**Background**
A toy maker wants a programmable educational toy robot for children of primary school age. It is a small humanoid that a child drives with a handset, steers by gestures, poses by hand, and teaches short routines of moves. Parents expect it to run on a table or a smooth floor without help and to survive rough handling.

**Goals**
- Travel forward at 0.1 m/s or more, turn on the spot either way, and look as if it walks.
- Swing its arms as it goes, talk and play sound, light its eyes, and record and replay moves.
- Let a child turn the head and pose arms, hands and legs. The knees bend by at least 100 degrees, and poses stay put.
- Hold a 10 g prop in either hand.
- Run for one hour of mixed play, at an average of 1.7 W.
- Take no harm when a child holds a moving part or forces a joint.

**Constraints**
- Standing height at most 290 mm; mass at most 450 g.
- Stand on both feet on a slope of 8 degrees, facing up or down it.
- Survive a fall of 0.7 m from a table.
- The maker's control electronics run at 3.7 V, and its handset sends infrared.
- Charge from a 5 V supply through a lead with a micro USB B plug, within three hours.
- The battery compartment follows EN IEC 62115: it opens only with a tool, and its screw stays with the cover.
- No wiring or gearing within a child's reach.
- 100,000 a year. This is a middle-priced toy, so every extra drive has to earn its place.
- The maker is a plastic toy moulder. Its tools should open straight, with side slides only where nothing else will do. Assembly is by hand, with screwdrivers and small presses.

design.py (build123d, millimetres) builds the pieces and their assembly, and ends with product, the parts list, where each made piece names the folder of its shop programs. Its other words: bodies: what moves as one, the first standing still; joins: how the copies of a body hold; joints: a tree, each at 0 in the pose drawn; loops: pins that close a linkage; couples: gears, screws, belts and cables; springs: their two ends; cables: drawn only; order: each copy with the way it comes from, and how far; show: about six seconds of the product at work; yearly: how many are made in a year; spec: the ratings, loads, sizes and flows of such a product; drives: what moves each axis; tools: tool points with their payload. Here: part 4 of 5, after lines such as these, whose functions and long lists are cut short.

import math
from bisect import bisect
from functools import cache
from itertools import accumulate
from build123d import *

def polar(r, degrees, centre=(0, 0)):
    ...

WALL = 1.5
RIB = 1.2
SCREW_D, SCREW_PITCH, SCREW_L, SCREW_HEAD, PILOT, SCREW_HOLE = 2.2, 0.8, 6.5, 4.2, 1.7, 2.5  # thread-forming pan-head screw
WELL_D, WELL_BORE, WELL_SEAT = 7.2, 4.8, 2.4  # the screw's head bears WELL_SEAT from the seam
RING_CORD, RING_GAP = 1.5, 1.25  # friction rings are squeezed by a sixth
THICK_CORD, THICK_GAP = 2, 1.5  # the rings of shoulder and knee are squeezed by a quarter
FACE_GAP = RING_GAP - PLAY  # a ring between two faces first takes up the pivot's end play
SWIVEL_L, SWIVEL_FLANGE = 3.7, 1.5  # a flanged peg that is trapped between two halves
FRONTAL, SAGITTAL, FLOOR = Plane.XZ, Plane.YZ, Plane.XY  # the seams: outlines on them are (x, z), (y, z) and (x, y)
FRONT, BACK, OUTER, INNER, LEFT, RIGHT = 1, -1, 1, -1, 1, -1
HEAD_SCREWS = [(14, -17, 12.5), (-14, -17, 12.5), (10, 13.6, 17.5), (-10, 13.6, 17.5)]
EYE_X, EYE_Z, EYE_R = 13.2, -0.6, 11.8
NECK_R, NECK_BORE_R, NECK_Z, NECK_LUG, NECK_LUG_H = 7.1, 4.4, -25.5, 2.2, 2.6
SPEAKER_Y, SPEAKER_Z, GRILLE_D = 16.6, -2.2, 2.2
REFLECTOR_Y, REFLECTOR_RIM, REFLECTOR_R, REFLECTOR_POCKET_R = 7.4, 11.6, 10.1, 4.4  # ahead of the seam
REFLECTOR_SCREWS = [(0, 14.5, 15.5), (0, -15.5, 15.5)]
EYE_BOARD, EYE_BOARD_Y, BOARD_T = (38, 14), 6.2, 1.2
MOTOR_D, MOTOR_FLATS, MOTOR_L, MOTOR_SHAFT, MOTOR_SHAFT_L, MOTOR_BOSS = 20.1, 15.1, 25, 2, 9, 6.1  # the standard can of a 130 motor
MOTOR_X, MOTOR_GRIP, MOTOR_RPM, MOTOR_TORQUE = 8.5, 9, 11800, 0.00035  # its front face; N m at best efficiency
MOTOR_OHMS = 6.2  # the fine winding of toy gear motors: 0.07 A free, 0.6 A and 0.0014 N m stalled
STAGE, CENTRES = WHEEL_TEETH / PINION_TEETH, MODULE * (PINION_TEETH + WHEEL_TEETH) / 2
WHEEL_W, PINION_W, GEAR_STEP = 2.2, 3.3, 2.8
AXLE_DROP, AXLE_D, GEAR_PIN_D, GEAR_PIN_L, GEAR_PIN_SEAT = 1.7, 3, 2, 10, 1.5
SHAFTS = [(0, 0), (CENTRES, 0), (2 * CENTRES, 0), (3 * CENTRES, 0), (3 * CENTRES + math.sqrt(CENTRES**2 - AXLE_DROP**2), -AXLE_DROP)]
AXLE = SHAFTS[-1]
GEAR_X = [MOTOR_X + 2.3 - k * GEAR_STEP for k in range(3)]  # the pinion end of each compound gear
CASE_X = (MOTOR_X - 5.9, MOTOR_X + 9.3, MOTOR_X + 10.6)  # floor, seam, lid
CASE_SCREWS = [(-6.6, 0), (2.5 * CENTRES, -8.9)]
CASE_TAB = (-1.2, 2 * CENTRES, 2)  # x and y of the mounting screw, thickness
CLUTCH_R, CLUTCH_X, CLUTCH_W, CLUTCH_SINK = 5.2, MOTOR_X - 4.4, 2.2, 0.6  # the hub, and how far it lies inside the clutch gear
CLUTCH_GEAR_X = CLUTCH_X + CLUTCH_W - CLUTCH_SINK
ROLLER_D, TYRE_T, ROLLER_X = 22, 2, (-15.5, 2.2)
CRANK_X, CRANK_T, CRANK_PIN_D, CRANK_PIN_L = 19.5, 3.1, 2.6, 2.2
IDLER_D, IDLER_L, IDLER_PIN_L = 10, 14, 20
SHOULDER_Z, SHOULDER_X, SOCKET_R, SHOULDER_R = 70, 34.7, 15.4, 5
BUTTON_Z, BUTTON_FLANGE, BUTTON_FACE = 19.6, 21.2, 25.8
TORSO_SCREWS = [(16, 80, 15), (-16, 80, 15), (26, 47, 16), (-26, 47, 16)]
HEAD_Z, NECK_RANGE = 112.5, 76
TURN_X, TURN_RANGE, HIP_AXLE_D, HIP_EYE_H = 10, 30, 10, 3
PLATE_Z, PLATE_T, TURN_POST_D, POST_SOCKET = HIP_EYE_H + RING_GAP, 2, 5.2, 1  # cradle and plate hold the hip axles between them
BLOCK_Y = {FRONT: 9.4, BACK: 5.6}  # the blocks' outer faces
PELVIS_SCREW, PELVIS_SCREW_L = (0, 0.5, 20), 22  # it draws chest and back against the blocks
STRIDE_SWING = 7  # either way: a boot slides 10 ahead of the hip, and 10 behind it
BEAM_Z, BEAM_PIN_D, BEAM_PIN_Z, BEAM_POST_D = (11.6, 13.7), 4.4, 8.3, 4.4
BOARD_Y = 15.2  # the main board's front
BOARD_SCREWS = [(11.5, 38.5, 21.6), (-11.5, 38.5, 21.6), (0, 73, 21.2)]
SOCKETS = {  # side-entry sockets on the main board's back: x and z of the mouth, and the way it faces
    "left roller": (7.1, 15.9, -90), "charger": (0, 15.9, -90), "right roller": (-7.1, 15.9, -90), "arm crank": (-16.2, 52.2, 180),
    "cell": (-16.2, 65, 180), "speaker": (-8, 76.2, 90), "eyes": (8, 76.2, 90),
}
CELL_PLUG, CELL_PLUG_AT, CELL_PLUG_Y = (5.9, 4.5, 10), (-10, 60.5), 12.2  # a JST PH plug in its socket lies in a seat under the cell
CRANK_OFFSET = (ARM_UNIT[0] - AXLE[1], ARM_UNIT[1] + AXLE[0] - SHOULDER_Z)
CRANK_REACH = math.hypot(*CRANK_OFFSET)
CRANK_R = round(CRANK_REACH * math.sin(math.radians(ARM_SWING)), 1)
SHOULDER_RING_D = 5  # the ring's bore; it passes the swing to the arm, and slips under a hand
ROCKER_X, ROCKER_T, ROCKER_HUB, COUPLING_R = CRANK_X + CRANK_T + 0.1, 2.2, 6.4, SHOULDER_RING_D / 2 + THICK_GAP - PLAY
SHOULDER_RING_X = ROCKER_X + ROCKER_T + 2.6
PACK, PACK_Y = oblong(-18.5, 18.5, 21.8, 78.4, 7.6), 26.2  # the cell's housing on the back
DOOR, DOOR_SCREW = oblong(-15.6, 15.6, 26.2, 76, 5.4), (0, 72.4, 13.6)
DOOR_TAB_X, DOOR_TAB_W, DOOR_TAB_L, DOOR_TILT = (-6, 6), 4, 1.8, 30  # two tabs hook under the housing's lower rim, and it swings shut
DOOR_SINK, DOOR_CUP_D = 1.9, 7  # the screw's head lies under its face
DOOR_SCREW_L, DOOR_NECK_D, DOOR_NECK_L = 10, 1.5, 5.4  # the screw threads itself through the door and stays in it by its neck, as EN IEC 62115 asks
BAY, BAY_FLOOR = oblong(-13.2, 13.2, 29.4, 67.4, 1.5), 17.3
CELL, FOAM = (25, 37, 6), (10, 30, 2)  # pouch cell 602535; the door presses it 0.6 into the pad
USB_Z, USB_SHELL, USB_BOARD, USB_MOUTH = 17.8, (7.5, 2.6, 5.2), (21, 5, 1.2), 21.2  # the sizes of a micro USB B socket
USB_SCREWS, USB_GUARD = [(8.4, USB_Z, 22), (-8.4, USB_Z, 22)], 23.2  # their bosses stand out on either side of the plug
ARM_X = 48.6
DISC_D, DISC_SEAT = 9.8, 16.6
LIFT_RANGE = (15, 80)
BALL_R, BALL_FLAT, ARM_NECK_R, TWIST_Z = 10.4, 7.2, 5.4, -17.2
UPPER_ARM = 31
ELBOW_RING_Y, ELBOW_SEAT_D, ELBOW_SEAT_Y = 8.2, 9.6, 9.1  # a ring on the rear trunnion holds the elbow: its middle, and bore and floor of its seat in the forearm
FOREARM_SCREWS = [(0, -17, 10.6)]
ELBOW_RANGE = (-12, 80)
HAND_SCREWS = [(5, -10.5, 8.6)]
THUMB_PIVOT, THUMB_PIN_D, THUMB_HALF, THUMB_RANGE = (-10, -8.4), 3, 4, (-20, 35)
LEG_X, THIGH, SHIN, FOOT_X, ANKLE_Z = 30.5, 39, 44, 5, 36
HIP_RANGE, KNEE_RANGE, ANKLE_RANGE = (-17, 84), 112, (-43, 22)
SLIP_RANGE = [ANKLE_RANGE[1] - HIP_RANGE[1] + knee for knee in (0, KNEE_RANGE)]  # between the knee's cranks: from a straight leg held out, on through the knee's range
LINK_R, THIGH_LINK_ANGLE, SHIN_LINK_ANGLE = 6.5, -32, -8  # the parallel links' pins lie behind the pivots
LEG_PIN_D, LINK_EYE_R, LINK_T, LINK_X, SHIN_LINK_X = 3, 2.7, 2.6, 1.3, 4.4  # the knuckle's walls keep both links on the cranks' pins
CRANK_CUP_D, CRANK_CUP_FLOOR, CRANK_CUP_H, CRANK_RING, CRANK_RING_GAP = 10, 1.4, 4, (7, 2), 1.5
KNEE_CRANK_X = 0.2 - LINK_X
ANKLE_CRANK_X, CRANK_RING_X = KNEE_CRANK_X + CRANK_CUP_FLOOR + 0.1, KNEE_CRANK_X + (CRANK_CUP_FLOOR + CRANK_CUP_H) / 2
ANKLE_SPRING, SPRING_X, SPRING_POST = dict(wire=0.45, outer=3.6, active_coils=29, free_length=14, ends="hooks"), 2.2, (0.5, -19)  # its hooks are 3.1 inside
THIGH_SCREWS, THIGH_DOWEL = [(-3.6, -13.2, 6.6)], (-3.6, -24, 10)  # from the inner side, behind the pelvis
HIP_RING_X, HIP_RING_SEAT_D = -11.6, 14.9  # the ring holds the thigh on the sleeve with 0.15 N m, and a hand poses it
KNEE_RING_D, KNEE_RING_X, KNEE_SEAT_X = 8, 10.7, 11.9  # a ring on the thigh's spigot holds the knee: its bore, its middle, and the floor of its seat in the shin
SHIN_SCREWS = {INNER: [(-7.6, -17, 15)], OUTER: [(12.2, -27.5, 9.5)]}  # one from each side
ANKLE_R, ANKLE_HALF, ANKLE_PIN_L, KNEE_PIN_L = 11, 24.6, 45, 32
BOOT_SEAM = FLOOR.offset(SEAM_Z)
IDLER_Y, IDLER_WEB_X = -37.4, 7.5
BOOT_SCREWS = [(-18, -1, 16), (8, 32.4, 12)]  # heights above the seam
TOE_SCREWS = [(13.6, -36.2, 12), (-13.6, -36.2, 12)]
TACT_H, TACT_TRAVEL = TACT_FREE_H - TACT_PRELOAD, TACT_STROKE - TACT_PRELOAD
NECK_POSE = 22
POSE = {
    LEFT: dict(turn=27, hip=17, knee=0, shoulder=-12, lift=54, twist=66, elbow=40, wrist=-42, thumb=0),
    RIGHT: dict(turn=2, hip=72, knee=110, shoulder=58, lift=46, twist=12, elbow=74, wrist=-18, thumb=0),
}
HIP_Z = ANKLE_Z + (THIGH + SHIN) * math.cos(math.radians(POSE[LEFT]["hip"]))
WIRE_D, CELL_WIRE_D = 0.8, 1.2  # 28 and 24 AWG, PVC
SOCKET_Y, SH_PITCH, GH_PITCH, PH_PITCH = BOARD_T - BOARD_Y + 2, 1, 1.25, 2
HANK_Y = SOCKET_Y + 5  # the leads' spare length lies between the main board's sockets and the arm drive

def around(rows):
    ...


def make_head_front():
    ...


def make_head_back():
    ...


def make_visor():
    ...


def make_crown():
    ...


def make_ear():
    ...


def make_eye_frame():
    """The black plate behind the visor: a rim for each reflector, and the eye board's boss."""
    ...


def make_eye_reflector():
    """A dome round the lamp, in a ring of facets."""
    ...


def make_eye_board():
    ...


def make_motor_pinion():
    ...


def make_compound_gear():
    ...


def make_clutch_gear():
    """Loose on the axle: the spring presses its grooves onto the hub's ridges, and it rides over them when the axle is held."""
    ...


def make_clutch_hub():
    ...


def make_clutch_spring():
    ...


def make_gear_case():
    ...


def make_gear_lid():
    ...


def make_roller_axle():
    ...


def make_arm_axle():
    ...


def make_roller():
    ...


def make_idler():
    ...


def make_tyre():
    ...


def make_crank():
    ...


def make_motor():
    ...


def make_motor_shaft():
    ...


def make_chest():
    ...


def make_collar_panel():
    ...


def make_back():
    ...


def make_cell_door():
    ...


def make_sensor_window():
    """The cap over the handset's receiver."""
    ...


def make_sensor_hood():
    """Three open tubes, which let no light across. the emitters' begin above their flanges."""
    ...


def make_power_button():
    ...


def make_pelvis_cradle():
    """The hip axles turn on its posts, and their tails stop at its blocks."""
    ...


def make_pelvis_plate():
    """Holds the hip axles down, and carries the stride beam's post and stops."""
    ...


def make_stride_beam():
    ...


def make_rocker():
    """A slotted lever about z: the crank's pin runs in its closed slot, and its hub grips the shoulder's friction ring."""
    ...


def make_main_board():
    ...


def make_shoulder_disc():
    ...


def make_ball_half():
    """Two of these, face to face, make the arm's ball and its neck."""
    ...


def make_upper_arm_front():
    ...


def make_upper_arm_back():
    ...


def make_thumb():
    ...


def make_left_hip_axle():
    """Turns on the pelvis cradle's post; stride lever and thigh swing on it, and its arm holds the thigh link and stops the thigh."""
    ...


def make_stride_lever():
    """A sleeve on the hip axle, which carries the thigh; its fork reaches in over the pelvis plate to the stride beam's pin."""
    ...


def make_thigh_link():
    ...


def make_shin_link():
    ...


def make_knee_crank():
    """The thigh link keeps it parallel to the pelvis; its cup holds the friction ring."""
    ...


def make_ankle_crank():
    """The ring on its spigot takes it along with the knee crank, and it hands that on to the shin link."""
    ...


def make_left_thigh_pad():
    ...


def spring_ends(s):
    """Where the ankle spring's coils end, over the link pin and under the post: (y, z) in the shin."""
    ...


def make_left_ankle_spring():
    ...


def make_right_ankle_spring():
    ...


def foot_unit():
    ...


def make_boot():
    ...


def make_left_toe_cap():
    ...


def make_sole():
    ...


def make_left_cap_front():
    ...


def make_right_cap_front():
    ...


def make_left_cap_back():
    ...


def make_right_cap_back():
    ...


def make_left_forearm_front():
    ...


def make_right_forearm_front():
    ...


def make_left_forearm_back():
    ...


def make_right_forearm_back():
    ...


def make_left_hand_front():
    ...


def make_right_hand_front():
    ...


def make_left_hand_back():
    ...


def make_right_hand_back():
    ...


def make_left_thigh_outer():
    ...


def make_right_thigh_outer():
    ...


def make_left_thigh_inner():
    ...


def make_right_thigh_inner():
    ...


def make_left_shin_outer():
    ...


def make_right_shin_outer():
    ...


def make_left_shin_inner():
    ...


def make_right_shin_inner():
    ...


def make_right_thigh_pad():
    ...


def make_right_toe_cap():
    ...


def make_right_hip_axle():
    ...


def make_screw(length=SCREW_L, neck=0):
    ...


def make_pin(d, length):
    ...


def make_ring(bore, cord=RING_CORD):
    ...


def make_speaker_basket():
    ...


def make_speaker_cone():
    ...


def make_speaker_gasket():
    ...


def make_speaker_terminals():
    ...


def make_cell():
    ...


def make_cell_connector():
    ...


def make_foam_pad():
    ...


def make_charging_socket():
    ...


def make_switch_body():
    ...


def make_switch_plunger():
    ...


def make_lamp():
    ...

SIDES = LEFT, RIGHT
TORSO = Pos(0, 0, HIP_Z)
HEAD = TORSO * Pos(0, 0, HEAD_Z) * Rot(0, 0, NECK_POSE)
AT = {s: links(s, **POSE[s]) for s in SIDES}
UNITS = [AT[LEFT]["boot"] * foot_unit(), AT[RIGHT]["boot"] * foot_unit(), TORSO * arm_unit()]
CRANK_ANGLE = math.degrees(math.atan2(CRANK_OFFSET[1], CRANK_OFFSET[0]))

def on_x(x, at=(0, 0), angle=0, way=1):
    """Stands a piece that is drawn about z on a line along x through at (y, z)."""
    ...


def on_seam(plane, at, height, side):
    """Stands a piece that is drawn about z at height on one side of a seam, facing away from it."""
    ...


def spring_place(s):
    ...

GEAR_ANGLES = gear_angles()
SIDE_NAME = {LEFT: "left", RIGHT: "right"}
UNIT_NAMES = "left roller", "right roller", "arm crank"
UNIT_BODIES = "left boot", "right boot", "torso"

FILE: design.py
def screw_places():
    """For each screwed joint: the body that it is on, and where its screws' heads bear."""
    wells = lambda frame, plane, spots, side: [frame * on_seam(plane, at, WELL_SEAT, side) for at in spots]
    places = {
        "head": ("head", wells(HEAD, FRONTAL, HEAD_SCREWS, BACK)),
        "eye frame": ("head", [HEAD * on_seam(FRONTAL, at, -REFLECTOR_Y, BACK) for at in REFLECTOR_SCREWS]),
        "eye board": ("head", [HEAD * on_seam(FRONTAL, (0, EYE_Z), BOARD_T - EYE_BOARD_Y, BACK)]),
        "torso": ("torso", wells(TORSO, FRONTAL, TORSO_SCREWS, BACK)),
        "main board": ("torso", [TORSO * on_seam(FRONTAL, at, BOARD_T - BOARD_Y, BACK) for at in BOARD_SCREWS]),
        "charging socket": ("torso", [TORSO * on_seam(FRONTAL, at, USB_SHELL[2] + USB_BOARD[2] - USB_MOUTH, FRONT) for at in USB_SCREWS]),
        "hips": ("torso", [TORSO * on_seam(FLOOR, (s * TURN_X, 0), PLATE_Z + PLATE_T, 1) for s in SIDES]),
    }
    for unit, name, carrier in zip(UNITS, UNIT_NAMES, UNIT_BODIES):
        places[f"{name} lid"] = carrier, [unit * on_x(CASE_X[2], at) for at in CASE_SCREWS]
        places[f"{name} tab"] = carrier, [unit * Pos(*CASE_TAB[:2], CASE_TAB[2] / 2)]
    for s, side in SIDE_NAME.items():
        for link_name, spots in (("cap", [(0, 0)]), ("upper arm", [(0, -UPPER_ARM)]), ("forearm", FOREARM_SCREWS), ("hand", HAND_SCREWS)):
            places[f"{side} {link_name}"] = f"{side} {link_name}", wells(AT[s][link_name], FRONTAL, [(s * at[0], at[1]) for at in spots], BACK)
        places[f"{side} thigh"] = f"{side} thigh", wells(AT[s]["thigh"], SAGITTAL, THIGH_SCREWS, s * INNER)
        for half, name in ((INNER, "inner"), (OUTER, "outer")):
            places[f"{side} shin {name}"] = f"{side} shin", wells(AT[s]["shin"], SAGITTAL, SHIN_SCREWS[half], s * half)
        places[f"{side} boot"] = f"{side} boot", wells(AT[s]["boot"], BOOT_SEAM, BOOT_SCREWS + TOE_SCREWS, -1)
    return places


SCREWS = screw_places()
SPEAKER = HEAD * on_seam(FRONTAL, (0, SPEAKER_Z), SPEAKER_Y, BACK) * Rot(0, 0, 180)
CELL_Z = (BAY[0][1] + BAY[2][1]) / 2

if __name__ == "__main__":
    screw, ear, reflector, lamp = make_screw(), make_ear(), make_eye_reflector(), make_lamp()
    gear_case, gear_lid, motor, motor_shaft, pinion = make_gear_case(), make_gear_lid(), make_motor(), make_motor_shaft(), make_motor_pinion()
    compound_gear, clutch_gear, clutch_hub, crank, rocker = make_compound_gear(), make_clutch_gear(), make_clutch_hub(), make_crank(), make_rocker()
    clutch_spring, roller_axle, roller, tyre, idler = make_clutch_spring(), make_roller_axle(), make_roller(), make_tyre(), make_idler()
    stride_lever, knee_crank, ankle_crank, crank_ring = make_stride_lever(), make_knee_crank(), make_ankle_crank(), make_ring(*CRANK_RING)
    disc, ball_half, upper_arm_front, upper_arm_back, thumb = make_shoulder_disc(), make_ball_half(), make_upper_arm_front(), make_upper_arm_back(), make_thumb()
    thigh_link, shin_link, boot, sole = make_thigh_link(), make_shin_link(), make_boot(), make_sole()
    gear_pin, idler_pin = make_pin(GEAR_PIN_D, GEAR_PIN_L), make_pin(GEAR_PIN_D, IDLER_PIN_L)
    knee_pin, ankle_pin = make_pin(LEG_PIN_D, KNEE_PIN_L), make_pin(LEG_PIN_D, ANKLE_PIN_L)
    ring_3, ring_5, ring_7, ring_12 = (make_ring(bore) for bore in (3, 5, 7, 12))
    shoulder_ring, knee_ring = make_ring(SHOULDER_RING_D, THICK_CORD), make_ring(KNEE_RING_D, THICK_CORD)
    roller_middle = on_x(sum(ROLLER_X) / 2, AXLE)
    switch_place = TORSO * on_seam(FRONTAL, (0, BUTTON_Z), BOARD_Y, FRONT)
    assembly = Compound(children=[
        TORSO * make_back(),  # Back-1
        TORSO * make_chest(),  # Chest-1
        TORSO * make_collar_panel(),  # Collar panel-1
        TORSO * make_cell_door(),  # Cell door-1
        TORSO * make_sensor_window(),  # Sensor window-1
        TORSO * make_sensor_hood(),  # Sensor hood-1
        TORSO * make_power_button(),  # Power button-1
        TORSO * make_pelvis_cradle(),  # Pelvis cradle-1
        TORSO * make_pelvis_plate(),  # Pelvis plate-1
        TORSO * make_stride_beam(),  # Stride beam-1
        TORSO * on_seam(FRONTAL, (0, 0), BOARD_Y - BOARD_T, FRONT) * make_main_board(),  # Main board-1
        switch_place * make_switch_body(),  # Switch-1
        switch_place * make_switch_plunger(),  # Switch plunger-1
        TORSO * on_seam(FRONTAL, (0, CELL_Z), BAY_FLOOR, BACK) * make_foam_pad(),  # Foam pad-1
        TORSO * on_seam(FRONTAL, (0, CELL_Z), PACK_Y - WALL - CELL[2], BACK) * make_cell(),  # Cell-1
        TORSO * Pos(CELL_PLUG_AT[0], CELL_PLUG_Y + CELL_PLUG[1] / 2, CELL_PLUG_AT[1] - CELL_PLUG[2] / 2) * make_cell_connector(),  # Cell connector-1
        TORSO * on_seam(FRONTAL, (0, USB_Z), USB_MOUTH, BACK) * make_charging_socket(),  # Charging socket-1
        HEAD * make_head_front(),  # Head front-1
        HEAD * make_head_back(),  # Head back-1
        HEAD * make_visor(),  # Visor-1
        HEAD * make_crown(),  # Crown-1
        *[HEAD * on_x(0, (0, EYE_Z), 90, s) * ear for s in SIDES],  # Ear
        HEAD * make_eye_frame(),  # Eye frame-1
        *[HEAD * on_seam(FRONTAL, (s * EYE_X, EYE_Z), REFLECTOR_Y + RIB, FRONT) * reflector for s in SIDES],  # Eye reflector
        HEAD * on_seam(FRONTAL, (0, EYE_Z), EYE_BOARD_Y - BOARD_T, FRONT) * make_eye_board(),  # Eye board-1
        *[HEAD * on_seam(FRONTAL, (s * EYE_X, EYE_Z), EYE_BOARD_Y, FRONT) * lamp for s in SIDES],  # Eye lamp
        SPEAKER * make_speaker_basket(),  # Speaker basket-1
        SPEAKER * make_speaker_cone(),  # Speaker cone-1
        SPEAKER * make_speaker_gasket(),  # Speaker gasket-1
        SPEAKER * make_speaker_terminals(),  # Speaker terminals-1
        HEAD * Pos(0, 0, NECK_Z - SWIVEL_L / 2) * ring_12,  # Neck ring-1
        *[unit * gear_case for unit in UNITS],  # Gear case
        *[unit * gear_lid for unit in UNITS],  # Gear lid
        *[unit * on_x(MOTOR_X) * motor for unit in UNITS],  # Motor
        *[unit * on_x(MOTOR_X) * motor_shaft for unit in UNITS],  # Motor shaft
        *[unit * on_x(MOTOR_X + MOTOR_SHAFT_L - PINION_W - 0.4) * pinion for unit in UNITS],  # Motor pinion
        *[unit * on_x(x - GEAR_PIN_SEAT, at) * gear_pin for unit in UNITS for at, x in zip(SHAFTS[1:], GEAR_X)],  # Gear pin
        *[unit * on_x(x, at, angle) * compound_gear for unit in UNITS for at, x, angle in zip(SHAFTS[1:], GEAR_X, GEAR_ANGLES[1:])],  # Compound gear
        *[unit * on_x(CLUTCH_GEAR_X, AXLE, GEAR_ANGLES[-1]) * clutch_gear for unit in UNITS],  # Clutch gear
        *[unit * on_x(CLUTCH_X, AXLE, GEAR_ANGLES[-1]) * clutch_hub for unit in UNITS],  # Clutch hub
        *[unit * on_x(CLUTCH_GEAR_X + WHEEL_W, AXLE) * clutch_spring for unit in UNITS],  # Clutch spring
        *[unit * on_x(0, AXLE) * roller_axle for unit in UNITS[:2]],  # Roller axle
        *[unit * roller_middle * roller for unit in UNITS[:2]],  # Roller
        *[unit * roller_middle * tyre for unit in UNITS[:2]],  # Tyre
        UNITS[2] * on_x(0, AXLE) * make_arm_axle(),  # Arm axle-1
        *[TORSO * on_x(s * CRANK_X, (CRANK_OFFSET[0], SHOULDER_Z + CRANK_OFFSET[1]), CRANK_ANGLE + 90 - 90 * s, s) * crank for s in SIDES],  # Crank
        *[TORSO * on_x(s * ROCKER_X, (0, SHOULDER_Z), CRANK_ANGLE, s) * rocker for s in SIDES],  # Rocker
        *[AT[s]["cap"] * on_x(s * (SHOULDER_RING_X - ARM_X)) * shoulder_ring for s in SIDES],  # Shoulder ring
        AT[LEFT]["cap"] * make_left_cap_front(),  # Left cap front-1
        AT[LEFT]["cap"] * make_left_cap_back(),  # Left cap back-1
        AT[RIGHT]["cap"] * make_right_cap_front(),  # Right cap front-1
        AT[RIGHT]["cap"] * make_right_cap_back(),  # Right cap back-1
        *[AT[s]["cap"] * on_seam(FRONTAL, (0, 0), DISC_SEAT, FRONT) * disc for s in SIDES],  # Shoulder disc
        *[AT[s]["cap"] * on_seam(FRONTAL, (0, 0), BALL_FLAT + FACE_GAP / 2, BACK) * ring_7 for s in SIDES],  # Lift ring
        *[AT[s]["ball"] * Rot(0, 0, turn) * ball_half for s in SIDES for turn in (0, 180)],  # Ball half
        *[AT[s]["ball"] * Pos(0, 0, TWIST_Z - SWIVEL_L / 2) * ring_7 for s in SIDES],  # Twist ring
        *[AT[s]["upper arm"] * upper_arm_front for s in SIDES],  # Upper arm front
        *[AT[s]["upper arm"] * upper_arm_back for s in SIDES],  # Upper arm back
        *[AT[s]["upper arm"] * on_seam(FRONTAL, (0, -UPPER_ARM), ELBOW_RING_Y, BACK) * ring_7 for s in SIDES],  # Elbow ring
        AT[LEFT]["forearm"] * make_left_forearm_front(),  # Left forearm front-1
        AT[LEFT]["forearm"] * make_left_forearm_back(),  # Left forearm back-1
        AT[RIGHT]["forearm"] * make_right_forearm_front(),  # Right forearm front-1
        AT[RIGHT]["forearm"] * make_right_forearm_back(),  # Right forearm back-1
        *[AT[s]["hand"] * Pos(0, 0, SWIVEL_L / 2) * ring_7 for s in SIDES],  # Wrist ring
        AT[LEFT]["hand"] * make_left_hand_front(),  # Left hand front-1
        AT[LEFT]["hand"] * make_left_hand_back(),  # Left hand back-1
        AT[RIGHT]["hand"] * make_right_hand_front(),  # Right hand front-1
        AT[RIGHT]["hand"] * make_right_hand_back(),  # Right hand back-1
        *[AT[s]["thumb"] * thumb for s in SIDES],  # Thumb
        *[AT[s]["hand"] * on_seam(FRONTAL, (s * THUMB_PIVOT[0], THUMB_PIVOT[1]), THUMB_HALF + FACE_GAP / 2, BACK) * ring_3 for s in SIDES],  # Thumb ring
        *[TORSO * Pos(s * TURN_X, 0, HIP_EYE_H + RING_GAP / 2) * ring_5 for s in SIDES],  # Turn ring
        AT[LEFT]["hip axle"] * make_left_hip_axle(),  # Left hip axle-1
        AT[RIGHT]["hip axle"] * make_right_hip_axle(),  # Right hip axle-1
        *[AT[s]["hip axle"] * Rot(0, 0, 90 - 90 * s) * stride_lever for s in SIDES],  # Stride lever
        *[AT[s]["hip axle"] * on_x(s * HIP_RING_X) * ring_12 for s in SIDES],  # Hip ring
        AT[LEFT]["thigh"] * make_left_thigh_inner(),  # Left thigh inner-1
        AT[LEFT]["thigh"] * make_left_thigh_outer(),  # Left thigh outer-1
        AT[LEFT]["thigh"] * make_left_thigh_pad(),  # Left thigh pad-1
        AT[RIGHT]["thigh"] * make_right_thigh_inner(),  # Right thigh inner-1
        AT[RIGHT]["thigh"] * make_right_thigh_outer(),  # Right thigh outer-1
        AT[RIGHT]["thigh"] * make_right_thigh_pad(),  # Right thigh pad-1
        *[AT[s]["thigh"] * on_x(s * KNEE_RING_X, (0, -THIGH)) * knee_ring for s in SIDES],  # Knee ring
        *[AT[s]["thigh link"] * on_x(-s * LINK_X, (0, 0), 90 + 90 * s, -s) * thigh_link for s in SIDES],  # Thigh link
        *[AT[s]["knee crank"] * on_x(s * KNEE_CRANK_X, (0, 0), THIGH_LINK_ANGLE, s) * knee_crank for s in SIDES],  # Knee crank
        *[AT[s]["knee crank"] * on_x(s * ANKLE_CRANK_X, (0, 0), SHIN_LINK_ANGLE, s) * ankle_crank for s in SIDES],  # Ankle crank
        *[AT[s]["knee crank"] * on_x(s * CRANK_RING_X) * crank_ring for s in SIDES],  # Crank ring
        *[AT[s]["shin link"] * on_x(s * SHIN_LINK_X, (0, 0), 90 - 90 * s, s) * shin_link for s in SIDES],  # Shin link
        spring_place(LEFT) * make_left_ankle_spring(),  # Left ankle spring-1
        spring_place(RIGHT) * make_right_ankle_spring(),  # Right ankle spring-1
        *[AT[s]["shin"] * on_x(-KNEE_PIN_L / 2) * knee_pin for s in SIDES],  # Knee pin
        *[AT[s]["ankle"] * on_x(-ANKLE_PIN_L / 2) * ankle_pin for s in SIDES],  # Ankle pin
        AT[LEFT]["shin"] * make_left_shin_inner(),  # Left shin inner-1
        AT[LEFT]["shin"] * make_left_shin_outer(),  # Left shin outer-1
        AT[RIGHT]["shin"] * make_right_shin_inner(),  # Right shin inner-1
        AT[RIGHT]["shin"] * make_right_shin_outer(),  # Right shin outer-1
        *[AT[s]["ankle"] * on_x(-ANKLE_PIN_L / 2, polar(LINK_R, SHIN_LINK_ANGLE)) * ankle_pin for s in SIDES],  # Link pin
        *[AT[s]["boot"] * boot for s in SIDES],  # Boot
        AT[LEFT]["boot"] * make_left_toe_cap(),  # Left toe cap-1
        AT[RIGHT]["boot"] * make_right_toe_cap(),  # Right toe cap-1
        *[AT[s]["boot"] * sole for s in SIDES],  # Sole
        *[AT[s]["boot"] * on_x(0, (IDLER_Y, IDLER_D / 2)) * idler for s in SIDES],  # Idler
        *[AT[s]["boot"] * on_x(-IDLER_PIN_L / 2, (IDLER_Y, IDLER_D / 2)) * idler_pin for s in SIDES],  # Idler pin
        *[place * screw for _, places in SCREWS.values() for place in places],  # Screw
        TORSO * on_seam(FRONTAL, PELVIS_SCREW, BLOCK_Y[BACK] + WALL, BACK) * make_screw(PELVIS_SCREW_L),  # Pelvis screw-1
        TORSO * on_seam(FRONTAL, DOOR_SCREW, PACK_Y - DOOR_SINK, BACK) * make_screw(DOOR_SCREW_L, DOOR_NECK_L),  # Door screw-1
    ])


# ---- The product
WHITE, BLUE, BLACK, NATURAL = "#f4f4f2 plastic", "#4f8fc4 plastic", "#17181a plastic", "#e9e6dc plastic"
ACETAL, NYLON = "acetal (POM)", "PA6-GF30"


def made(material, finish, *names):
    return {name: {"folder": name.lower().replace(" ", "_"), "material": material, "finish": finish} for name in names}


def both(*names):
    return [f"{side} {name}" for side in ("Left", "Right") for name in names]


def copies(name, *numbers):
    return [f"{name}-{number}" for number in numbers]


def screws(joint):
    names = list(SCREWS)
    first = sum(len(SCREWS[name][1]) for name in names[: names.index(joint)]) + 1
    return copies("Screw", *range(first, first + len(SCREWS[joint][1])))


def point(frame, *at):
    return [round(v, 3) for v in (frame * Pos(*at)).position]


def way(frame, *direction):
    return [round(v, 6) for v in (frame * Pos(*direction)).position - frame.position]


def hinge(name, on, moves, frame, axis, at=(0, 0, 0), **more):
    return {"name": name, "type": "hinge", "on": on, "moves": moves, "at": point(frame, *at), "axis": way(frame, *axis), **more}


def put(names, frame=None, direction=None, travel=25):
    step = {"put": [names] if isinstance(names, str) else names}
    return {**step, "from": way(frame, *direction), "travel": travel} if direction else step


def stretched(ring):
    return {"put": [ring], "in_place": "opened"}  # a rubber ring is stretched over its peg into the groove


def posture(s, **angles):
    """Joint settings, from angles measured from the upright stance."""
    names = {"turn": "leg turn", "lift": "arm lift", "twist": "arm twist", "slip": "crank slip", "link": "shin link"}
    drawn = {**POSE[s], **dict.fromkeys(("ankle", "link"), POSE[s]["hip"] - POSE[s]["knee"]), "slip": 0}
    return {f"{SIDE_NAME[s]} {names.get(joint, joint)}": angle - drawn[joint] for joint, angle in angles.items()}


def stance(s, **more):
    """The boot stands under the hip."""
    reach = HIP_Z - ANKLE_Z
    corner = lambda a, b, opposite: math.degrees(math.acos((a * a + b * b - opposite * opposite) / (2 * a * b)))
    return posture(s, hip=round(corner(THIGH, reach, SHIN), 1), knee=round(180 - corner(THIGH, SHIN, reach), 1), **more)


WALKING = {joint: angle for s in SIDES for joint, angle in stance(s, turn=0, slip=0).items()}  # the friction rings keep these set while the toy walks
MOTOR_NAME = f"small brushed DC motor 130, 3.7 V, {MOTOR_RPM} rpm, {MOTOR_OHMS} ohm, with knurled shaft and suppression varistor"
SPEAKER_NAME = "small loudspeaker 28 x 5, 8 ohm, 0.5 W"
SPEAKER_PARTS = [f"Speaker {part}-1" for part in ("basket", "cone", "gasket", "terminals")]
SWITCH_NAME = "long-travel push switch 6 x 6 x 5, surface mount, 1 mm travel, 1.6 N"
PIECES = {
    **made("ABS", WHITE, "Chest", "Back", "Cell door", "Power button", "Head front", "Head back", "Shoulder disc", "Ball half", "Upper arm front",
        "Upper arm back", "Boot"),
    **made("ABS", WHITE, *both("forearm front", "forearm back", "thigh inner", "thigh outer", "shin inner", "shin outer")),
    **made("ABS", BLUE, "Collar panel", "Crown", "Ear", "Thumb", *both("cap front", "cap back", "hand front", "hand back", "thigh pad")),
    **made("ABS", BLACK, "Eye frame", "Sensor hood", "Sole", *both("toe cap")),  # carbon black, which stops infrared too
    **made(ACETAL, NATURAL, "Gear case", "Gear lid", "Motor pinion", "Compound gear", "Clutch gear", "Clutch hub", "Crank", "Rocker", "Stride beam", "Roller", "Idler"),
    **made(NYLON, NATURAL, "Pelvis cradle", "Pelvis plate", "Stride lever", *both("hip axle")),
    **made(NYLON, BLUE, "Thigh link", "Shin link", "Knee crank", "Ankle crank"),
    **made("spring steel", "steel", "Clutch spring", *both("ankle spring")),
    **made("PC", "#0b2a2c smoked clear plastic", "Visor"),
    **made("PC", BLACK, "Sensor window"),  # black to the eye, clear to infrared
    **made("PS", "#19c3e6 plastic", "Eye reflector"),
    **made("rubber NR", "black rubber", "Tyre"),
    **made("cold-heading steel C10C", "zinc steel", "Roller axle", "Arm axle"),
    **made("FR4", "green", "Main board", "Eye board"),
    "Motor": {"bought": MOTOR_NAME, "material": "steel", "finish": "zinc steel", "grams": 16.6},
    "Motor shaft": {"bought": MOTOR_NAME, "material": "steel", "finish": "steel", "grams": 0.27},
    "Cell": {"bought": "lithium pouch cell 602535, 3.7 V, 0.5 Ah, 5 A, with a protection board that has its own thermistor",
        "material": "cell in aluminium foil", "finish": "aluminium", "grams": 11},
    "Cell connector": {"bought": "JST PH 2-pole socket on a lead, with its plug, 2 A", "material": "PA6", "finish": "white plastic", "grams": 0.2},
    "Foam pad": {"bought": "self-adhesive foam pad 10 x 30 x 2", "material": "foam", "finish": "white", "grams": 0.1},
    "Speaker basket": {"bought": SPEAKER_NAME, "material": "zinc steel", "finish": "zinc steel", "grams": 5.2},
    "Speaker cone": {"bought": SPEAKER_NAME, "material": "paper or polyester film", "finish": "black", "grams": 0.16, "flexible": True},
    "Speaker gasket": {"bought": SPEAKER_NAME, "material": "grey board", "finish": "grey", "grams": 0.08},
    "Speaker terminals": {"bought": SPEAKER_NAME, "material": "epoxy board with solder pads", "finish": "green", "grams": 0.03},
    "Charging socket": {"bought": "micro USB B socket on a breakout board with two screw holes, 5 V 1 A", "material": "steel", "finish": "zinc steel", "grams": 0.7},
    "Switch": {"bought": SWITCH_NAME, "material": "PA6", "finish": "black plastic", "grams": 0.25},
    "Switch plunger": {"bought": SWITCH_NAME, "material": "acetal", "finish": "grey plastic", "grams": 0.03},
    "Eye lamp": {"bought": "cyan LED lamp 3 mm, 3 V 20 mA", "material": "epoxy", "finish": "#d8fbff plastic", "grams": 0.1},
    "Screw": {"bought": f"TAPPING {SCREW_D}x{SCREW_L}"},
    "Pelvis screw": {"bought": f"TAPPING {SCREW_D}x{PELVIS_SCREW_L}"},
    "Door screw": {"bought": f"captive thread-forming screw {SCREW_D} x {DOOR_SCREW_L} with a waisted shank", "material": "steel", "finish": "zinc steel", "grams": 0.3,
        "threads": [{"male": True, "d": SCREW_D, "pitch": -SCREW_PITCH, "from": [0, 0, -DOOR_NECK_L], "to": [0, 0, -DOOR_SCREW_L]}]},
    "Crank ring": {"bought": "ORING {}x{}".format(*CRANK_RING)},
    **{name: {"bought": f"ISO2338 {d}x{length}"} for name, d,
        length in (("Gear pin", GEAR_PIN_D, GEAR_PIN_L), ("Idler pin", GEAR_PIN_D, IDLER_PIN_L), ("Link pin", LEG_PIN_D, ANKLE_PIN_L),
        ("Knee pin", LEG_PIN_D, KNEE_PIN_L), ("Ankle pin", LEG_PIN_D, ANKLE_PIN_L))},
    **{f"{name} ring": {"bought": f"ORING {bore}x{RING_CORD}"}
        for name, bore in (("Neck", 12), ("Lift", 7), ("Twist", 7), ("Elbow", 7), ("Wrist", 7), ("Thumb", 3), ("Turn", 5), ("Hip", 12))},
    **{f"{name} ring": {"bought": f"ORING {bore}x{THICK_CORD}"} for name, bore in (("Shoulder", SHOULDER_RING_D), ("Knee", KNEE_RING_D))},
}

BODIES = {
    "torso": ["Back-1", "Chest-1"],
    "head": [*(f"{name}-1" for name in ("Head front", "Head back", "Visor", "Crown", "Eye frame", "Eye board", "Neck ring")), *SPEAKER_PARTS,
        *copies("Ear", 1, 2), *copies("Eye reflector", 1, 2), *copies("Eye lamp", 1, 2)],
    "button": ["Power button-1", "Switch plunger-1"],
    "stride beam": ["Stride beam-1"],
}

JOINTS = [
    hinge("neck", "torso", "head", HEAD, (0, 0, 1), (0, 0, NECK_Z - SWIVEL_L / 2), range=[-NECK_RANGE - NECK_POSE, NECK_RANGE - NECK_POSE],
        holds_by=["Neck ring-1", "Back-1"]),
    {"name": "power button", "type": "slide", "on": "torso", "moves": "button", "at": point(TORSO, 0, -BUTTON_FLANGE, BUTTON_Z), "axis": [0, 1, 0],
        "range": [0, TACT_TRAVEL], "holds_by": ["Switch plunger-1", "Switch-1"]},  # the button only lies on the plunger, whose spring returns both
    hinge("stride", "torso", "stride beam", TORSO, (0, 0, 1), (0, 0, BEAM_Z[0]), range=[-STRIDE_SWING, STRIDE_SWING], after=WALKING, holds_by="load",
        lifted=True),  # the rollers swing it
]
JOINS = [
    ["Sensor window-1", "Chest-1", "glue"], ["Sensor hood-1", "Chest-1", "glue"], ["Switch-1", "Main board-1", "solder"],
    ["Foam pad-1", "Back-1", "glue"], ["Speaker gasket-1", "Head back-1", "glue"], ["Collar panel-1", "Chest-1", "glue"],
    *([reflector, "Eye frame-1", "glue"] for reflector in copies("Eye reflector", 1, 2)),
    *([lamp, "Eye board-1", "solder"] for lamp in copies("Eye lamp", 1, 2)), *([crank, "Arm axle-1", "press"] for crank in copies("Crank", 1, 2)),
]
COUPLES, LOOPS, SPRINGS, DRIVES, STEPS = [], [], [], [], []
RATIO = STAGE ** (len(SHAFTS) - 1)
CLUTCH_TORQUE, GEAR_EFFICIENCY = 0.045, 0.7  # N m at which the clutch slips: about half of what stalls the motor


def add_gear_unit(n, unit, name, carrier):
    """Motor, four spur stages and the slip clutch: the same in both boots and in the chest."""
    case, lid, motor, shaft, pinion, clutch, hub, spring = (f"{piece}-{n}"
        for piece in ("Gear case", "Gear lid", "Motor", "Motor shaft", "Motor pinion", "Clutch gear", "Clutch hub", "Clutch spring"))
    pins, gears = (copies(piece, 3 * n - 2, 3 * n - 1, 3 * n) for piece in ("Gear pin", "Compound gear"))
    shaft_out, driven = (f"Roller axle-{n}", [f"Roller-{n}", f"Tyre-{n}"]) if n < 3 else ("Arm axle-1", copies("Crank", 1, 2))
    train = [f"{name} motor", *(f"{name} gear {k}" for k in (1, 2, 3)), name]
    BODIES.setdefault(carrier, []).extend([case, lid, motor, *pins])
    BODIES.update(zip(train, [[shaft, pinion], *([gear] for gear in gears), [clutch, hub, spring, shaft_out, *driven]]))  # the clutch gear slips on its hub under overload
    JOINTS.extend(hinge(part, carrier, part, unit, (1, 0, 0), (x + 2, *at)) for part, at, x in zip(train, SHAFTS, [MOTOR_X - 2, *GEAR_X, CLUTCH_X]))
    wheels = [pinion, *gears, clutch]
    COUPLES.extend({"follows": train[k], "drive": train[k + 1], "ratio": -STAGE, "between": wheels[k : k + 2]} for k in (3, 2, 1, 0))
    JOINS.extend([[motor, case, "press"], [pinion, shaft, "press"], [hub, shaft_out, "press"], *([pin, case, "press"] for pin in pins)])
    DRIVES.append({"joint": name, "by": [motor, shaft], "rated": round(MOTOR_TORQUE * RATIO * GEAR_EFFICIENCY, 3), "peak": CLUTCH_TORQUE,
        "speed": round(0.8 * MOTOR_RPM * 6 / RATIO)})
    lid_side, motor_side = (unit, (1, 0, 0)), (unit, (-1, 0, 0))
    STEPS.append({"group": f"{name} clutch", "steps": [put(shaft_out), *(put(piece, *motor_side, 40) for piece in (spring, clutch, hub))]})
    steps = [put(case), put([motor, shaft], *motor_side), put(pinion, *lid_side), put(pins, *lid_side), put(f"@{name} clutch", *lid_side, 45)]
    steps += [*(put(gear, *lid_side) for gear in gears[::-1]), put(lid, *lid_side), put(screws(f"{name} lid"), *lid_side, 10)]
    if n < 3:
        JOINS.extend([[driven[0], shaft_out, "press"], [driven[1], driven[0], "press"]])  # the tyre is stretched on
        steps += [put(driven[0], *motor_side), put(driven[1], *motor_side)]
    else:
        steps += [put(driven[0], *lid_side, 10), put(driven[1], *motor_side, 10)]
    STEPS.append({"group": f"{name} unit", "steps": steps})


def add_arm(s, n):
    side, at, pose = SIDE_NAME[s], AT[s], POSE[s]
    own, shared = (lambda piece: f"{side.title()} {piece}-1"), (lambda piece: f"{piece}-{n}")
    balls = copies("Ball half", 2 * n - 1, 2 * n)
    within = lambda joint, ends: [end - pose[joint] for end in ends]
    BODIES.update({
        f"{side} rocker": [shared("Rocker")],
        f"{side} cap": [own("cap front"), own("cap back"), shared("Shoulder disc"), shared("Shoulder ring"), shared("Lift ring")],
        f"{side} ball": [*balls, shared("Twist ring")],
        f"{side} upper arm": [shared("Upper arm front"), shared("Upper arm back"), shared("Elbow ring")],
        f"{side} forearm": [own("forearm front"), own("forearm back")],
        f"{side} hand": [own("hand front"), own("hand back"), shared("Wrist ring"), shared("Thumb ring")],
        f"{side} thumb": [shared("Thumb")],
    })
    leg_down = {"after": {"right hip": 20 - pose["hip"], "right knee": 35 - pose["knee"], "right arm lift": 70 - pose["lift"]}} if s == RIGHT else {}
    hub = s * SHOULDER_RING_X, 0, SHOULDER_Z
    JOINTS.extend([
        hinge(f"{side} arm swing", "torso", f"{side} rocker", TORSO, (-1, 0, 0), hub),
        hinge(f"{side} shoulder", f"{side} rocker", f"{side} cap", TORSO, (-1, 0, 0), hub, **leg_down, holds_by=[shared("Shoulder ring"), shared("Rocker")]),
        hinge(f"{side} arm lift", f"{side} cap", f"{side} ball", at["cap"], (0, -s, 0), range=within("lift", LIFT_RANGE), holds_by=[shared("Lift ring"), balls[1]]),
        hinge(f"{side} arm twist", f"{side} ball", f"{side} upper arm", at["ball"], (0, 0, s), (0, 0, TWIST_Z - SWIVEL_L / 2), **leg_down,
            holds_by=[shared("Twist ring"), shared("Upper arm front")]),
        hinge(f"{side} elbow", f"{side} upper arm", f"{side} forearm", at["forearm"], (0, s, 0), range=within("elbow", ELBOW_RANGE),
            holds_by=[shared("Elbow ring"), own("forearm back")]),
        hinge(f"{side} wrist", f"{side} forearm", f"{side} hand", at["hand"], (0, 0, s), (0, 0, SWIVEL_L / 2), holds_by=[shared("Wrist ring"), own("forearm front")]),
        hinge(f"{side} thumb", f"{side} hand", f"{side} thumb", at["thumb"], (0, -1, 0), range=within("thumb", THUMB_RANGE),
            holds_by=[shared("Thumb ring"), shared("Thumb")]),
    ])
    pin = polar(CRANK_REACH + s * CRANK_R, CRANK_ANGLE, (0, SHOULDER_Z))
    LOOPS.append({"type": "slot", "between": [f"{side} rocker", "arm crank"], "at": point(TORSO, s * (ROCKER_X + 1), *pin), "axis": [1, 0, 0],
        "along": [0, *polar(1, CRANK_ANGLE)]})
    JOINS.extend([[*balls, "glue"], [shared("Shoulder disc"), own("cap front"), "glue"]])
    front, back = (0, -1, 0), (0, 1, 0)
    closed = lambda link_name, half: [put(half, at[link_name], back), put(screws(f"{side} {link_name}"), at[link_name], back)]
    STEPS.extend([
        {"group": f"{side} hand", "steps": [put(own("hand front")), put(shared("Thumb"), at["hand"], back), put(shared("Thumb ring"), at["hand"], back),
            *closed("hand", own("hand back")), stretched(shared("Wrist ring"))]},
        {"group": f"{side} arm", "steps": [
            put(balls[0]), put(balls[1], at["ball"], back), stretched(shared("Twist ring")),
            put(shared("Upper arm front"), at["upper arm"], front), *closed("upper arm", shared("Upper arm back")), put(shared("Elbow ring"), at["upper arm"], back),
            put(own("forearm front"), at["forearm"], front), put(f"@{side} hand", at["forearm"], back, 35), *closed("forearm", own("forearm back")),
            put(own("cap front"), at["cap"], front), put(shared("Lift ring"), at["cap"], back), *closed("cap", own("cap back")),
                put(shared("Shoulder disc"), at["cap"], front, 10),
            stretched(shared("Shoulder ring")), put(shared("Rocker"), TORSO, (-s, 0, 0), 10),
        ]},
    ])


def add_leg(s, n):
    side, at, pose = SIDE_NAME[s], AT[s], POSE[s]
    own, shared = (lambda piece: f"{side.title()} {piece}-1"), (lambda piece: f"{piece}-{n}")
    within = lambda joint, ends: [end - pose[joint] for end in ends]
    BODIES[f"{side} boot"] += [own("toe cap"), *(shared(piece) for piece in ("Boot", "Sole", "Idler pin", "Link pin"))]
    BODIES.update({
        f"{side} hip axle": [own("hip axle")],
        f"{side} stride lever": [shared("Stride lever"), shared("Hip ring")],
        f"{side} thigh": [own("thigh inner"), own("thigh outer"), own("thigh pad"), shared("Knee ring")],
        f"{side} shin": [own("shin inner"), own("shin outer"), shared("Knee pin"), shared("Ankle pin"), own("ankle spring")],
        f"{side} ankle crank": [shared("Ankle crank"), shared("Crank ring")],
        **{f"{side} {piece.lower()}": [shared(piece)] for piece in ("Thigh link", "Knee crank", "Shin link", "Idler")},
    })
    link_x, toe_up = s * (LINK_X + LINK_T / 2), ANKLE_RANGE[0] + 1  # the links lift the toe as the knee bends
    JOINTS.extend([  # the legs are posed with the toy in the hand; on the floor the rollers swing them on their stride levers. All plain pivots are greased
        hinge(f"{side} leg turn", "torso", f"{side} hip axle", TORSO, (0, 0, s), (s * TURN_X, 0, 0), range=within("turn", (0, TURN_RANGE)),
            holds_by=[shared("Turn ring"), own("hip axle")]),
        hinge(f"{side} stride lever", f"{side} hip axle", f"{side} stride lever", at["hip axle"], (-1, 0, 0), (s * HIP_RING_X, 0, 0)),
        hinge(f"{side} hip", f"{side} stride lever", f"{side} thigh", at["thigh"], (-1, 0, 0), (s * HIP_RING_X, 0, 0), range=within("hip", HIP_RANGE),
            after=posture(s, knee=pose["knee"], ankle=pose["hip"] - pose["knee"]), lifted=True, holds_by=[shared("Hip ring"), own("thigh inner")]),
        hinge(f"{side} knee", f"{side} thigh", f"{side} shin", at["shin"], (1, 0, 0), range=within("knee", (0, KNEE_RANGE)),
            after=posture(s, hip=pose["hip"], ankle=toe_up, link=toe_up), lifted=True, holds_by=[shared("Knee ring"), own("shin outer")]),
        hinge(f"{side} ankle", f"{side} shin", f"{side} boot", at["ankle"], (1, 0, 0), range=[end - pose["hip"] + pose["knee"] for end in ANKLE_RANGE],
            after=stance(s), lifted=True),
        hinge(f"{side} thigh link", f"{side} hip axle", f"{side} thigh link", at["thigh link"], (-1, 0, 0), (-link_x, 0, 0)),
        hinge(f"{side} knee crank", f"{side} shin", f"{side} knee crank", at["knee crank"], (1, 0, 0)),
        hinge(f"{side} crank slip", f"{side} knee crank", f"{side} ankle crank", at["knee crank"], (1, 0, 0), (s * CRANK_RING_X, 0, 0), range=SLIP_RANGE,
            after=posture(s, hip=toe_up - SLIP_RANGE[0], ankle=toe_up, link=toe_up), lifted=True, holds_by=[shared("Crank ring"), shared("Knee crank")]),
        hinge(f"{side} shin link", f"{side} ankle crank", f"{side} shin link", at["shin link"], (-1, 0, 0), (s * (SHIN_LINK_X + LINK_T / 2), 0, 0)),
        hinge(f"{side} idler", f"{side} boot", f"{side} idler", at["boot"], (1, 0, 0), (0, IDLER_Y, IDLER_D / 2)),
    ])
    across = way(at["thigh"], 1, 0, 0)
    LOOPS.extend([
        {"between": [f"{side} thigh link", f"{side} knee crank"], "at": point(at["thigh link"], -link_x, 0, -THIGH), "axis": across},
        {"between": [f"{side} shin link", f"{side} boot"], "at": point(at["shin link"], s * (SHIN_LINK_X + LINK_T), 0, -SHIN), "axis": across},
    ])
    COUPLES.append({"follows": f"{side} stride lever", "drive": "stride", "ratio": s, "between": [shared("Stride lever"), "Stride beam-1"]})  # fork and pin have equal arms
    low, high = (point(at["shin"], s * SPRING_X, end.X, end.Y) for end in spring_ends(s))
    SPRINGS.append({"copy": own("ankle spring"), "from": [f"{side} boot", low], "to": [f"{side} shin", high]})
    JOINS.append([own("thigh pad"), own("thigh outer"), "glue"])
    outside, inside, above, below = (at["thigh"], (s, 0, 0)), (at["thigh"], (-s, 0, 0)), (at["boot"], (0, 0, 1)), (at["boot"], (0, 0, -1))
    STEPS.extend([
        {"group": f"{side} idler", "steps": [put(shared("Idler")), put(shared("Idler pin"), *outside)]},
        {"group": f"{side} boot", "steps": [
            put(shared("Sole")), put(f"@{side} roller unit", *above), put(screws(f"{side} roller tab"), *above), put(f"@{side} idler", *above),
            put(own("toe cap"), *above), put(shared("Boot"), *above, 30), put(screws(f"{side} boot"), *below, 10),
            put(shared("Shin link"), at["shin link"], (0, 0, 1)), put(shared("Link pin"), *outside, 50), put(shared("Ankle pin"), *outside, 50),
            put(own("ankle spring"), spring_place(s), (0, 0, 1)),
        ]},
        {"group": f"{side} cranks", "steps": [put(shared("Ankle crank")), put(shared("Crank ring"), *inside, 10), put(shared("Knee crank"), *inside, 10)]},
        {"group": f"{side} thigh outer", "steps": [put(own("thigh outer")), put(own("thigh pad"), *outside), put(shared("Knee ring"), *outside)]},
        {"group": f"{side} thigh inner", "steps": [put(own("thigh inner")), put(shared("Hip ring"), *inside, 10), put(shared("Stride lever"), *inside, 15)]},
        # The leg is stacked in the shin's outer half, and its lead laid along it; the plug goes through the stride lever's bore ahead of the hip axle
        {"group": f"{side} leg", "steps": [
            put(own("shin outer")), put(shared("Knee pin"), *inside, 40), put(f"@{side} thigh outer", *inside, 45), put(f"@{side} boot", *inside, 60),
            put(f"@{side} cranks", *inside), put(shared("Thigh link"), *inside), put(own("hip axle"), *inside),
            put(f"@{side} thigh inner", *inside, 40), put(screws(f"{side} thigh"), *inside),
            put(own("shin inner"), *inside, 30), put(screws(f"{side} shin inner"), *inside), put(screws(f"{side} shin outer"), *outside, 30),
        ]},
    ])


for number, unit_data in enumerate(zip(UNITS, UNIT_NAMES, UNIT_BODIES), 1):
    add_gear_unit(number, *unit_data)
for number, hand in enumerate(SIDES, 1):
    add_arm(hand, number)
    add_leg(hand, number)
for joint_name, (carrier_name, _) in SCREWS.items():
    BODIES[carrier_name] += screws(joint_name)

# Each lead is laid in before its shells close. All are plugged to the main board while the chest lies 50 ahead of the back, and their spare
# length folds in behind the board; the steps leave that out
AHEAD, BEHIND, ABOVE = (0, -1, 0), (0, 1, 0), (0, 0, 1)
STEPS += [
    {"group": "eye frame", "steps": [put("Eye frame-1"), put(copies("Eye reflector", 1, 2), HEAD, AHEAD)]},
    {"group": "eye board", "steps": [put("Eye board-1"), put(copies("Eye lamp", 1, 2), HEAD, AHEAD)]},
    {"group": "head back", "steps": [put("Head back-1"), put(SPEAKER_PARTS, HEAD, AHEAD)]},
    {"group": "head", "steps": [
        put("Head front-1"), put("Visor-1", HEAD, BEHIND), put("@eye frame", HEAD, BEHIND), put(screws("eye frame"), HEAD, BEHIND),
            put("@eye board", HEAD, BEHIND), put(screws("eye board"), HEAD, BEHIND),
        put(["Crown-1", *copies("Ear", 1, 2)], HEAD, BEHIND), put("@head back", HEAD, BEHIND), put(screws("head"), HEAD, BEHIND), stretched("Neck ring-1"),
    ]},
    {"group": "legs", "steps": [put("Pelvis cradle-1"), put("@left leg", TORSO, ABOVE, 12), put("@right leg", TORSO, ABOVE, 12),
        {"put": copies("Turn ring", 1, 2), "path": [[0, 0, 2.6], [0, -16, 0]]}, {"put": ["Pelvis plate-1"], "path": [[0, 0, 1.2], [0, -28, 0]]},  # in under the forks
        put(screws("hips"), TORSO, ABOVE, 12), put("Stride beam-1", TORSO, ABOVE, 10)]},
    {"group": "arms", "steps": [put("@arm crank unit"), put("@left arm", TORSO, (1, 0, 0)), put("@right arm", TORSO, (-1, 0, 0))]},
    {"group": "main board", "steps": [put("Main board-1"), put(["Switch-1", "Switch plunger-1"], TORSO, AHEAD)]},
    {"group": "chest", "steps": [put("Chest-1"), put("Collar panel-1", TORSO, AHEAD, 15), put(["Sensor window-1", "Sensor hood-1", "Power button-1"], TORSO, BEHIND, 30),
        put("@main board", TORSO, BEHIND), put(screws("main board"), TORSO, BEHIND)]},
    put("Back-1"), put("Charging socket-1", TORSO, AHEAD), put(screws("charging socket"), TORSO, AHEAD), put("Cell connector-1", TORSO, BEHIND),
    put("@arms", TORSO, AHEAD, 40), put(screws("arm crank tab"), TORSO, AHEAD),
    put("@head", TORSO, AHEAD, 50),
    {"put": ["@legs"], "path": [[0, -2.5, 0], [3, -7, 0], [0, -36, 0]]}, {"put": ["@chest"], "path": [[0, -13, 0], [4, -7, 0], [0, -32, 0]]},
        put([*screws("torso"), "Pelvis screw-1"], TORSO, BEHIND, 35),
    put("Foam pad-1", TORSO, BEHIND), put("Cell-1", TORSO, BEHIND),
    {**put("Cell door-1", TORSO, (0, *polar(1, 90 - DOOR_TILT)), 10), "turn": {"at": point(TORSO, 0, PACK_Y, DOOR[0][1]), "axis": [-1, 0, 0], "angle": DOOR_TILT}},
    {**put("Door screw-1", TORSO, BEHIND, 15), "lead": SCREW_PITCH, "at": point(TORSO, DOOR_SCREW[0], 0, DOOR_SCREW[1])},
]


def run(carrier, frame, apart, *places):
    """A stretch of a two-wire lead: each place has one wire on either side, apart from the other."""
    return [(carrier, *(point(frame, *(p + sign * a / 2 for p, a in zip(at, apart))) for sign in (1, -1))) for at in places]


def plug(name, pitch=GH_PITCH, back=False):
    """Where a lead leaves its socket on the main board; with back, it makes a half turn to behind the socket."""
    x, z, heading = SOCKETS[name]
    across = polar(pitch, heading + 90)
    turn = [polar((HANK_Y - SOCKET_Y) / 2, 45 * k, (0.5, (SOCKET_Y + HANK_Y) / 2)) for k in range(-1, 3)]
    places = [(-1.5, SOCKET_Y), (0.5, SOCKET_Y)] + [*turn, (-1.5, HANK_Y)] * back
    return run("torso", TORSO, (across[0], 0, across[1]), *((u, y, v) for out, y in places for u, v in [polar(out, heading, (x, z))]))


def hank(start, turn, end):
    """Spare lead behind the main board: from start (x, z) to the height of turn, round a half circle, and back to end."""
    (x0, z0), (x1, z1) = start, end
    r, way = (x0 - x1) / 2, math.copysign(1, (x0 - x1) * (turn - z0))
    return run("torso", TORSO, (0, 1, 0), *((x, HANK_Y, z) for x, z in (start, *(polar(r, way * 45 * k, (x0 - r, turn)) for k in range(5)), end)))


def lead(shared, ends=((), ()), d=WIRE_D):
    """A red and a black wire that run side by side without crossing, and then each to its own terminal."""
    pairs = shared[:1]
    for carrier, one, other in shared[1:]:
        crossed = (Vector(one) - Vector(other)).dot(Vector(pairs[-1][1]) - Vector(pairs[-1][2])) < -0.01
        pairs.append((carrier, other, one) if crossed else (carrier, one, other))
    wires = []
    for k, colour in enumerate(("red", "black")):
        stations = [(carrier, pair[k]) for carrier, *pair in pairs] + list(ends[k])
        headings = [heading_at(*(Vector(at) for _, at in (a, here, b))) for here, (a, b) in zip(stations, around(stations))]
        wires.append({"d": d, "finish": f"{colour} plastic",
            "through": [[carrier, at, [round(v, 3) for v in heading]] for (carrier, at), heading in zip(stations, headings)]})
    return wires


def heading_at(before, here, after):
    """The tangent of the circle through three places."""
    into, onward = here - before, after - here
    return (into * onward.dot(onward) + onward * into.dot(into) if into.length and onward.length else into + onward).normalized()


def tail(carrier, frame, *places):
    return [(carrier, point(frame, *at)) for at in places]


def leg_lead(s):
    """Down past the pelvis plate, along the hip axle's flat, down the thigh, round the knee's pivot and through the ankle's slot."""
    side, at, knee = SIDE_NAME[s], AT[s], POSE[s]["knee"]
    own = lambda *places: [(s * x, y, z) for x, y, z in places]
    across, slack = (0.9, 0, 0), 1 - knee / KNEE_RANGE  # a bow in the shin pays out what the bent knee takes
    shared = plug(f"{side} roller", back=True) + hank((s * 7.1, 24), 36, (s * 13.1, 23))
    shared += run("torso", TORSO, (0, 0.9, 0), *own((10.6, -7.8, 13.6), (10.2, -8, 5)))
    shared += run("torso", TORSO, (0.5 * s, -0.3, 0.7), *own((10.7, -7.2, 1.8)))
    shared += run(f"{side} hip axle", at["hip axle"], (0, 0, 0.9), *own((-18.4, -5.5, 0.2), (-16, -4.3, 0), (-13, -4.1, 0), (-6, -4.1, 0), (-3.6, -4.6, -0.4)))
    shared += run(f"{side} thigh", at["thigh"], (0.7, 0.5 * s, 0), *own((-1, -5.6, -7.2)))
    shared += run(f"{side} thigh", at["thigh"], across, *own((-1.6, -8.4, -13), (-2.7, -8.2, -24), (-2.7, -5.6, -32)))
    for angle in range(180, 226 + knee, 40):
        shared += run(f"{side} thigh" if angle < 266 else f"{side} shin", at["thigh"], across, *own((-2.7, *polar(4.2, angle, (0, -THIGH)))))
    shared += run(f"{side} shin", at["shin"], across, *own((-2.7, 0.2 - knee / 32, -9), (-2.7 - 2 * slack, -3.1, -18)))
    shared += run(f"{side} shin", at["shin"], (0, 0.9, 0), *own((-1.4 - 6 * slack, -4.2, -23 - slack), (1.6 - 5 * slack, -5, -25 - 2.6 * slack), (6, -4.6, -27)))
    shared += run(f"{side} boot", at["boot"], (0, 0.9, 0), *own((3.4, -5.4, 45)))
    shared += run(f"{side} boot", at["boot"], across, (s * 3.2, -3.8, 37), (s * 2 - 1.4, -3.8, 30), (-5, -5.5, 23.5), (-11.5, -7, 18.8))
    unit = at["boot"] * foot_unit()
    near = tail(f"{side} boot", unit, (-16.4, 12.4, 2.2), (-18, 7.4, 0))
    far = tail(f"{side} boot", unit, (-17.6, 10, 4.4), (-19, 2, 4.6), (-18.6, -4, 3.6), (-18, -6.6, 0.8))
    return lead(shared, (near, far))


def in_channel(*places):
    """A stretch of the cell's leads, through places (y, z) in line with their channel."""
    return run("torso", TORSO, (PH_PITCH, 0, 0), *((CELL_PLUG_AT[0], y, z) for y, z in places))


def cell_leads():
    """From the board to the connector, with slack enough to lift that out of the bay; and from the connector over to the cell's upper end."""
    y, (low, high) = CELL_PLUG_Y + CELL_PLUG[1] / 2, (CELL_PLUG_AT[1] + way * (CELL_PLUG[2] / 2 - 0.2) for way in (-1, 1))
    cell_y, bend = PACK_Y - WALL - CELL[2] / 2, 3 * CELL_WIRE_D
    to_board = plug("cell", PH_PITCH) + run("torso", TORSO, (0, 0, 1.4), (-20.8, -8, 64.6), (-18, -3.6, 63))
    to_board += run("torso", TORSO, (0, 1.4, 0), (-13, -3, 59.4)) + run("torso", TORSO, (1.4, 0, 0), (-11, -3.4, 52), (-10.6, -3.4, 44.4))
    to_board += in_channel((-2.2, 41.4), (0.7, 40.2), (3.6, 41.4), (4.8, 44.4), (5.6, 48.4), (y - bend - 1, low - bend - 0.3), (y, low - 0.3), (y, low))
    over = [polar((cell_y - y) / 2, 180 - 45 * k, ((y + cell_y) / 2, high + bend - 0.4)) for k in range(5)]
    to_cell = in_channel((y, high), *over, (cell_y, CELL_Z + CELL[1] / 2 - 0.2))
    return [*lead(to_board, d=CELL_WIRE_D), *lead(to_cell, d=CELL_WIRE_D)]


def neck_lead(name, s, pitch):
    """From the top of the main board, down and up again behind it, and through the neck."""
    shared = hank((s * 8, 70), 57, (s * 2.6, 69)) + run("torso", TORSO, (1.1, 0, 0), *((s * x, y, z) for x, y, z in ((2.2, -5.6, 76), (1.8, -1.4, 82))))
    return plug(name, pitch, back=True) + shared + run("head", HEAD, (1.1, 0, 0), (s * 1.8, 0, -24))
